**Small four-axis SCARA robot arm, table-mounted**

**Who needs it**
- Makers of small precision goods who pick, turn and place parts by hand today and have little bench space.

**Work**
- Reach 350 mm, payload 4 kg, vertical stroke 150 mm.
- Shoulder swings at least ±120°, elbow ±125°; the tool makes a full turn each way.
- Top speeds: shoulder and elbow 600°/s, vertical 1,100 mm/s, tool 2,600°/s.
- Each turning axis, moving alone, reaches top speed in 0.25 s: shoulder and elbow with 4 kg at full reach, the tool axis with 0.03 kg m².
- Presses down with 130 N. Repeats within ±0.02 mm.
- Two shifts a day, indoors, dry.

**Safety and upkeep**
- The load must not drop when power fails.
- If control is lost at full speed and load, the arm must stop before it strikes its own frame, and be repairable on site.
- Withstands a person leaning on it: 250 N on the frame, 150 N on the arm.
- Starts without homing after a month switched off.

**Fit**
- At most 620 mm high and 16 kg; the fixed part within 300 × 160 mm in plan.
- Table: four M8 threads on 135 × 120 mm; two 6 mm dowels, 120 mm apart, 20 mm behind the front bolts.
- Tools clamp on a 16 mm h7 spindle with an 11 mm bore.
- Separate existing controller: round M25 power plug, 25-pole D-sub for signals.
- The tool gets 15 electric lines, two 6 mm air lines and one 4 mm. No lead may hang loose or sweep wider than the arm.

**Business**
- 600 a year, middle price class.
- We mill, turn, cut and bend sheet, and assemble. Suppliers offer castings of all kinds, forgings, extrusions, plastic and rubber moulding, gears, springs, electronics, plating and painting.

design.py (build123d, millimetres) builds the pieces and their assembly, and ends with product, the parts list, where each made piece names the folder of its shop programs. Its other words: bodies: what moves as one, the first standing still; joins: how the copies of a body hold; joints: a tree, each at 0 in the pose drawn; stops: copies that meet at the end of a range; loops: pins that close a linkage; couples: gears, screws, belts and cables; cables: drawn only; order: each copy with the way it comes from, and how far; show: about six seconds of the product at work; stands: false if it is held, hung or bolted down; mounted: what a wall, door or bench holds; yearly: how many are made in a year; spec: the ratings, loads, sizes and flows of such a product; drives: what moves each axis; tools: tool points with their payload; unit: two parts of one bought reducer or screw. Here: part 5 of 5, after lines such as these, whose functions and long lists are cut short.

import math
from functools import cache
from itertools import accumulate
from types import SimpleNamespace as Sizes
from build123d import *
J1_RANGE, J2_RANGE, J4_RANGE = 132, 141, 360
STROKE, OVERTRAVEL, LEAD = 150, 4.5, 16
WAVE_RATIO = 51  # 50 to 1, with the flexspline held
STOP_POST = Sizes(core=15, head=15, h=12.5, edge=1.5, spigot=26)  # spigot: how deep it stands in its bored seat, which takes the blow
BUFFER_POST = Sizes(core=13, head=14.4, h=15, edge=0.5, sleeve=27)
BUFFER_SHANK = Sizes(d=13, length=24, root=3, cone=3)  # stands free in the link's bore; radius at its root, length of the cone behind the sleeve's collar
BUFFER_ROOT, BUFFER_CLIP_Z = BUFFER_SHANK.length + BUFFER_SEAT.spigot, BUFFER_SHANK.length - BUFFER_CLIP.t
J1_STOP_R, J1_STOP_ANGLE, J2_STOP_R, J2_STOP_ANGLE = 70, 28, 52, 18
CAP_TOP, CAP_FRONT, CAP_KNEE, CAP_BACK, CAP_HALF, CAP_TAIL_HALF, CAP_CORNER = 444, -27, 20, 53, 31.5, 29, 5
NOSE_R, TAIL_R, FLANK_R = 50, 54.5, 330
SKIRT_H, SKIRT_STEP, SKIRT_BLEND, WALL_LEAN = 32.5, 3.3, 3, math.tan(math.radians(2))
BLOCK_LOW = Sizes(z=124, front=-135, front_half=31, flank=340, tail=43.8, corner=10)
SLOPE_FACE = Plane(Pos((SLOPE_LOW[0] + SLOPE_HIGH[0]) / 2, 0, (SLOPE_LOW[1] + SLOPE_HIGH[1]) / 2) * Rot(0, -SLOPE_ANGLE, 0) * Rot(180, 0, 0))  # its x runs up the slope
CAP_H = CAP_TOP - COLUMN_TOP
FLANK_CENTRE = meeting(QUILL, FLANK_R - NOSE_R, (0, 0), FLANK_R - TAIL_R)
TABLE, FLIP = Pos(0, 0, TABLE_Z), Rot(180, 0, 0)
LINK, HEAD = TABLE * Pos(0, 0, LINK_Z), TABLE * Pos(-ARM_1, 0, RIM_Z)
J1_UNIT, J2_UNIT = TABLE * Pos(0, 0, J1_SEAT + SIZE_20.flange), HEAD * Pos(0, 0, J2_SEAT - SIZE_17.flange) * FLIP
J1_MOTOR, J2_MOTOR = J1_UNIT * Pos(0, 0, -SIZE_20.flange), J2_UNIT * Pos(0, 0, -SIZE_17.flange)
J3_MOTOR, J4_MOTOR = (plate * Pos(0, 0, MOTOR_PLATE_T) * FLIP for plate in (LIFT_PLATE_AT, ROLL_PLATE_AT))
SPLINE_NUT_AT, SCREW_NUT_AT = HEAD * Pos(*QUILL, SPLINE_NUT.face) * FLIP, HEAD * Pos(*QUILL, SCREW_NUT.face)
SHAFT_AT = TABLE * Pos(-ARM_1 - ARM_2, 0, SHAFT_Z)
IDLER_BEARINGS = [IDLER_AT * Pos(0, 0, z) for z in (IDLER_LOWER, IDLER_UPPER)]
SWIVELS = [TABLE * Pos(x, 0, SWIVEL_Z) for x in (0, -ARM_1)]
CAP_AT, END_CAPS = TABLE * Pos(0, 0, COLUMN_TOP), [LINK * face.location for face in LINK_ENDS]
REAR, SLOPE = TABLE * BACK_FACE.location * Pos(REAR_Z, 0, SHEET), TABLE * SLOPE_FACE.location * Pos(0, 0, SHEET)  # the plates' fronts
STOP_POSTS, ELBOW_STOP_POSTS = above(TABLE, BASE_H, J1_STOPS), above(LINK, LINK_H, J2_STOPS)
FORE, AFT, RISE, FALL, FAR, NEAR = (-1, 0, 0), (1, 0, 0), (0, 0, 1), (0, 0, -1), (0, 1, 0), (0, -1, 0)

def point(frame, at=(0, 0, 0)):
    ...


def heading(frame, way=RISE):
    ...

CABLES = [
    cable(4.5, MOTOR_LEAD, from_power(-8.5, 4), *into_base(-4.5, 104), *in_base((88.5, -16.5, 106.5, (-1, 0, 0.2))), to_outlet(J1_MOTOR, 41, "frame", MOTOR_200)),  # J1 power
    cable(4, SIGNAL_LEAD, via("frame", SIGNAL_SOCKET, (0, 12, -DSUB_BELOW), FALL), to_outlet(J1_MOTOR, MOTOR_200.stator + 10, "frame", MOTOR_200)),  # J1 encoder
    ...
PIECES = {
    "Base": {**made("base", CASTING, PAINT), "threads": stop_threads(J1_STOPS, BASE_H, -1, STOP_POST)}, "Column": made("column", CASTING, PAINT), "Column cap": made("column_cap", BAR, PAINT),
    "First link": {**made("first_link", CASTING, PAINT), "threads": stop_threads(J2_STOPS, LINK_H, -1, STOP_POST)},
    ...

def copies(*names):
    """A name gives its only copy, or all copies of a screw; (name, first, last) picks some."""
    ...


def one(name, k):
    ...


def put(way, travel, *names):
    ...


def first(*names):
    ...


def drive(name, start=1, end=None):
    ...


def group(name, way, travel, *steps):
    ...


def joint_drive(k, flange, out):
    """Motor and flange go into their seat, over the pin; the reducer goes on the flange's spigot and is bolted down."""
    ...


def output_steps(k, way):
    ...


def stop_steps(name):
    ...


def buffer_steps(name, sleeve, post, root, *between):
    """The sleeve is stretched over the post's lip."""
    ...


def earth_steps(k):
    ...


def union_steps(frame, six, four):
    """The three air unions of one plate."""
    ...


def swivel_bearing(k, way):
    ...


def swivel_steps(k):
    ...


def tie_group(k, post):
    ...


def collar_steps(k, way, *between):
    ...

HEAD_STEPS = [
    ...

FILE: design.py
    *collar_steps(1, FALL), *collar_steps(2, RISE, put(RISE, 5, "Shaft ring")),  # the loose collar stands lower while the ring snaps in, and is then pushed up over it
    put(FALL, 90, "Nut cover"), drive("Nut cover screw")]

HEEL_WAY_IN = [[0, 0, -27], [round(60 * v, 2) for v in SLOPE_FACE.z_dir]]  # down the heel, and out by the power plate's window

ORDER = [
    first("Base"), *earth_steps(1), drive("Earth screw", 1, 1), *joint_drive(1, "Shoulder flange", RISE), *stop_steps("Stop post"),
    *group("first link", RISE, 30, first("First link"), put(FALL, 20, one("Output pin", 1)), put(RISE, 20, one("Output pin", 2)),
           *buffer_steps("Buffer post", "Stop sleeve", BUFFER_POST, BUFFER_ROOT, put(FALL, BUFFER_SHANK.length + BUFFER_POST.h + 2, "Buffer circlip")), *stop_steps("Elbow stop post")), *output_steps(1, RISE),
    *group("second link", RISE, 40, *HEAD_STEPS), *output_steps(2, FALL),
    put(FORE, 10, one("End cap", 1)), drive("End cap screw", 1, 4), put(AFT, 10, one("End cap", 2)), drive("End cap screw", 5, 8),
    put(RISE, 10, "Shoulder cover"), drive("Cover screw", 1, 4), put(FALL, 10, "Elbow cover"), drive("Cover screw", 5, 8),
    put(AFT, 10, ("Column pin", 1, 2)), *group("column", AFT, 30, first("Column"), tie_group(1, "Tie post"), {"put": ["@tie 1"], "path": HEEL_WAY_IN}, drive("Tie screw", 1, 1)), drive("Column screw"),
    *group("column cap", RISE, 20, first("Column cap"), swivel_bearing(1, FALL), *swivel_steps(1)), drive("Cap front screw"), drive("Cap rear screw"),
    *group("power inlet", heading(SLOPE), 20, first("Power plate"), put(heading(SLOPE), 12, "Earth stud"), put(heading(SLOPE), 12, "Power socket"), put(heading(SLOPE, FALL), 10, "Power socket nut"),
           *earth_steps(3), put(heading(SLOPE, FALL), 8, "Earth nut")), drive("Power plate screw"),
    *group("rear panel", AFT, 20, first("Rear plate"), *union_steps(REAR, 1, 1), put(AFT, 12, one("User socket", 1), "Signal socket"), put(AFT, 8, ("Jack post", 1, 4))), drive("Rear plate screw"),
    put(RISE, 15, "Conduit", ("Conduit elbow", 1, 2)),  # the harness is drawn through first; the elbows stand still and the sleeves are turned onto them
    {"put": copies("Column sheath", "Arch sheath", "Head sheath"), "in_place": "threaded"},
    put(RISE, 320, "Hood"), drive("Hood screw", 1, 4), drive("Hood screw", 5, 6), put(AFT, 30, "Rear cover"), put(AFT, 30, "Rear cover screw"),
    put(RISE, 5, "Base lid"), drive("Lid screw"), put(FALL, 5, "Floor plate"), drive("Floor screw"), drive("Foot bolt")]  # J1 is plugged in through the hatch first

BODIES = {
    "frame": copies("Base"),
    "first link": copies("First link", ("End cap", 1, 2), "End cap screw", "Shoulder cover", "Elbow cover", "Cover screw", ("Elbow stop post", 1, 2), "Buffer post", "Buffer circlip", "Stop sleeve",
                         *[(name, 1, 2) for name in ("Output pin", "Grease plug", "Plug seal")],
                         *[f"{axis} {part}" for axis in ("J1", "J2") for part in ("circular spline", "face O-ring", "output screw")]),
    "conduit": copies("Conduit", "Arch sheath", *[(name, 1, 2) for name in ("Conduit elbow", "Swivel sleeve", "Swivel inner ring", "Swivel snap ring")]),
    "J1 rotor": copies("J1 rotor", "J1 wave generator", "J1 wave screw"),
    "J2 rotor": copies("J2 rotor", "J2 wave generator", "J2 wave screw"),
    "J3 rotor": copies("J3 rotor", "J3 brake disc", "J3 pulley", one("Flat screw", 1), one("Hub screw", 1)),
    "J4 rotor": copies("J4 rotor", "J4 pulley", one("Flat screw", 2), one("Hub screw", 2)),
    "idler": copies("Idler shaft", ("Idler inner ring", 1, 2), "Large idler pulley", "Small idler pulley", ("Idler key", 1, 2), ("Idler washer", 1, 2), "Idler screw"),
    "screw nut": copies("Screw nut", "Screw nut pulley", "Lift pulley screw", "Lift buffer"),
    "spline nut": copies("Spline nut", "Spline nut pulley", "Roll pulley screw"),
    "shaft": copies("Shaft", "Shaft ring", ("Stop collar", 1, 2), "Collar clamp screw", "Collar set screw"),
}


def fitted(steps):
    return [name for step in steps for name in (fitted(step["steps"]) if "group" in step else step["put"]) if name[0] != "@"]


BODIES["second link"] = [name for name in fitted(HEAD_STEPS) + copies("Head sheath", "Hood", "Hood screw", "Rear cover", "Rear cover screw") if not any(name in body for body in BODIES.values())]


def hinge(name, on, moves, frame, **more):
    return {"name": name, "type": "hinge", "on": on, "moves": moves, "at": point(frame), "axis": [0, 0, 1], **more}


product = {
    "name": "Four-axis SCARA robot, 350 mm reach",
    "yearly": 600,
    "pieces": PIECES,
    "bodies": BODIES,
    "joins": [
        *[[f"Idler inner ring-{k}", "Idler shaft-1", "press"] for k in (1, 2)],
        *[[f"Battery board leg-{k}", "Bracket-1", "press"] for k in (1, 2)], ["Earth stud-1", "Power plate-1", "press"],
        *[[f"Column pin-{k}", casting, "press"] for k in (1, 2) for casting in ("Base-1", "Column-1")],
        *[[f"Swivel snap ring-{k}", f"Swivel sleeve-{k}", "snap"] for k in (1, 2)], ["Idler circlip-1", "Idler housing-1", "snap"], ["Shaft ring-1", "Shaft-1", "snap"],
        ["Reducer pin-1", "Base-1", "press"], ["Reducer pin-2", "Tray-1", "press"],
        *[[f"{pin}-{k}", casting, "press"] for k in (1, 2) for pin, casting in (("Output pin", "First link-1"), ("Nut plate pin", "Tray-1"))],
        ["Lift buffer-1", "Screw nut-1", "glue"], ["Cell clip-1", "Backup cell-1", "clamp"],
        ["Harness tie-1", "Column sheath-1", "tie"], ["Harness tie-2", "Head sheath-1", "tie"],
        ["Buffer circlip-1", "First link-1", "snap"], ["Stop sleeve-1", "Buffer post-1", "press"], ["Elbow stop sleeve-1", "Elbow buffer post-1", "press"],
        *[[f"Hood pad-{k}", "Tray-1", "glue"] for k in range(1, 5)],
        *[[f"Stop collar-{k}", "Shaft-1", "clamp"] for k in (1, 2)]],
    "joints": [
        # Shoulder and elbow each have their whole range, but not at once to the same side: see FOLD_LIMIT. A tool's own limits are taught as zones
        hinge("shoulder", "frame", "first link", J1_UNIT, range=[-J1_RANGE, J1_RANGE]),
        hinge("elbow", "first link", "second link", J2_UNIT, range=[-J2_RANGE, J2_RANGE]),
        hinge("roll", "second link", "spline nut", SPLINE_NUT_AT, range=[-J4_RANGE, J4_RANGE]),
        {"name": "lift", "type": "slide", "on": "spline nut", "moves": "shaft", "at": point(SPLINE_NUT_AT), "axis": [0, 0, -1], "range": [-OVERTRAVEL, STROKE + OVERTRAVEL]},  # the controller keeps to the stroke
        hinge("swivel", "frame", "conduit", SWIVELS[0]),
        hinge("J1 rotor", "frame", "J1 rotor", J1_MOTOR), hinge("J2 rotor", "second link", "J2 rotor", J2_MOTOR),
        hinge("screw nut", "second link", "screw nut", SCREW_NUT_AT), hinge("J3 rotor", "second link", "J3 rotor", J3_MOTOR),
        hinge("idler", "second link", "idler", IDLER_BEARINGS[1]), hinge("J4 rotor", "second link", "J4 rotor", J4_MOTOR)],
    "stops": [{"joint": "lift", "at": -OVERTRAVEL, "between": ["Stop collar-1", "Spline nut-1"]}, {"joint": "lift", "at": STROKE + OVERTRAVEL, "between": ["Stop collar-2", "Lift buffer-1"]}],
    "loops": [{"between": ["conduit", "second link"], "at": point(SWIVELS[1]), "axis": [0, 0, 1]}],
    "couples": [
        {"follows": "J1 rotor", "drive": "shoulder", "ratio": WAVE_RATIO, "between": ["J1 wave generator-1", "J1 circular spline-1"], "unit": True},
        {"follows": "J2 rotor", "drive": "elbow", "ratio": -WAVE_RATIO, "between": ["J2 wave generator-1", "J2 circular spline-1"], "unit": True},
        {"follows": "screw nut", "drive": "lift", "ratio": 360 / LEAD, "between": ["Screw nut-1", "Shaft-1"], "unit": True},
        {"follows": "J3 rotor", "drive": "screw nut", "between": ["J3 pulley-1", "Screw nut pulley-1"], "belt": "Lift belt-1"},
        {"follows": "idler", "drive": "roll", "between": ["Small idler pulley-1", "Spline nut pulley-1"], "belt": "Roll belt-1"},
        {"follows": "J4 rotor", "drive": "idler", "between": ["J4 pulley-1", "Large idler pulley-1"], "belt": "Idler belt-1"}],
    "drives": [
        {"joint": "shoulder", "by": ["J1 stator-1", "J1 rotor-1"], "rated": 24, "peak": 56, "speed": 600},
        {"joint": "elbow", "by": ["J2 stator-1", "J2 rotor-1"], "rated": 12, "peak": 34, "speed": 600},
        {"joint": "lift", "by": ["J3 stator-1", "J3 rotor-1"], "rated": 130, "peak": 390, "speed": 1100, "brake": True, "with": "roll"},
        {"joint": "roll", "by": ["J4 stator-1", "J4 rotor-1"], "rated": 3.2, "peak": 9.6, "speed": 2600}],
    "tools": [{"on": "Shaft-1", "at": point(SHAFT_AT), "payload_kg": 4}],
    # Supply, all from the controller's cabinet, which holds the mains fuse and the two-channel emergency stop. This has the amplifiers brake all axes,
    # and then cuts the motor rail, shorts the windings and opens the brake output. Near the ends of a range the controller allows only a speed that it can brake
    #   motor rail, 200 V three-phase from the four servo amplifiers, at the power socket (10 A a pole, 0.5 mm2 cores):
    #     J1 1.6 A (5 A peak) by its power lead in the base; J2, J3 and J4 0.9 A (2.8 A peak) each by their leads in the conduit; earth to base, power plate and tray
    #   24 V 1 A at the signal socket, by the trunk to the battery board and its 1 A fuse: converter, release button; lamp 20 mA (lamp output)
    #   brake, 24 V 0.3 A: from the release button, or through a 0.5 A fuse from the controller's brake output, a relay contact on the DC side with no diode of its own;
    #     a 43 V suppressor in series with the coil's diode lets it grip in 15 ms
    #   5 V 0.1 A at the signal socket: J1 encoder by its own lead; 5 V 0.5 A from the battery board's converter: J2, J3 and J4 encoders and the gyro board
    #   3.6 V from the backup cell (2.7 Ah; 3.3 V behind the battery board's resistor and diode) keeps the four encoders' turn counts, 0.4 mA at most;
    #     it is changed yearly, under the hood, with the controller on, and has the robot's only JST XH plug
    #   encoders and gyro answer the amplifiers on RS-485 pairs
    #   15 user lines (30 V 1 A) and three air tubes (6 bar) pass from the rear plate to the user panel
    # Power, signal and user leads are three looms, made on the bench. Each is fed in at its socket's hole, and its plugs pass every bore and the opened braid of the sheath
    # They are of robot cable that bears 540 degrees of twist a metre and moving bends of 7.5 diameters. The greased bundle rolls with its sheath in column and elbows,
    # so with both joints at their opposite ends 273 degrees spread over the 0.74 m between the ties: 370 a metre. No lead bends there tighter than 8 diameters,
    # no motor lead tighter than 9.5, and the lay keeps the change of each lead's way to 8, which it has as slack
    "cables": CABLES,
    "order": ORDER,
    "show": [
        {"move": {"shoulder": 35, "elbow": 60, "roll": -95}, "seconds": 1}, {"move": {"lift": STROKE}, "seconds": 0.6}, {"move": {"lift": 10}, "seconds": 0.6},
        {"move": {"shoulder": -70, "elbow": 95, "roll": 245}, "seconds": 1.4}, {"move": {"lift": STROKE - 20}, "seconds": 0.6}, {"move": {"lift": 0}, "seconds": 0.6},
        {"move": {"shoulder": 0, "elbow": 0, "roll": 0}, "seconds": 1.2}],
    "stands": False,
    "mounted": copies("Base", "Foot bolt"),
    "spec": {"grams": 14000, "loads": [  # the rated pressing force; a hand leaning on the hood and on the column's head; the most that J1's buffer post passes on as it bends
        {"on": "Shaft-1", "newtons": 130, "way": list(RISE), "at": point(SHAFT_AT)},
        {"on": "Hood-1", "newtons": 150, "way": list(FAR), "at": point(HEAD, (FLANK_CENTRE[0], SKIRT_STEP + (BLOCK_LOW.z - SKIRT_H) * WALL_LEAN - FLANK_CENTRE[1] - FLANK_R, BLOCK_LOW.z))},
        {"on": "Column cap-1", "newtons": 250, "way": list(FAR), "at": point(CAP_AT, (0, -CAP_HALF, CAP_H / 2))},
        {"on": "Stop post-1", "newtons": 10000, "way": heading(TABLE * Rot(0, 0, J1_STOP_ANGLE), NEAR), "at": point(STOP_POSTS[0] * Rot(0, 0, J1_STOP_ANGLE), (0, STOP_POST.core / 2, STOP_POST.h - STOP_POST.edge))}]},
}
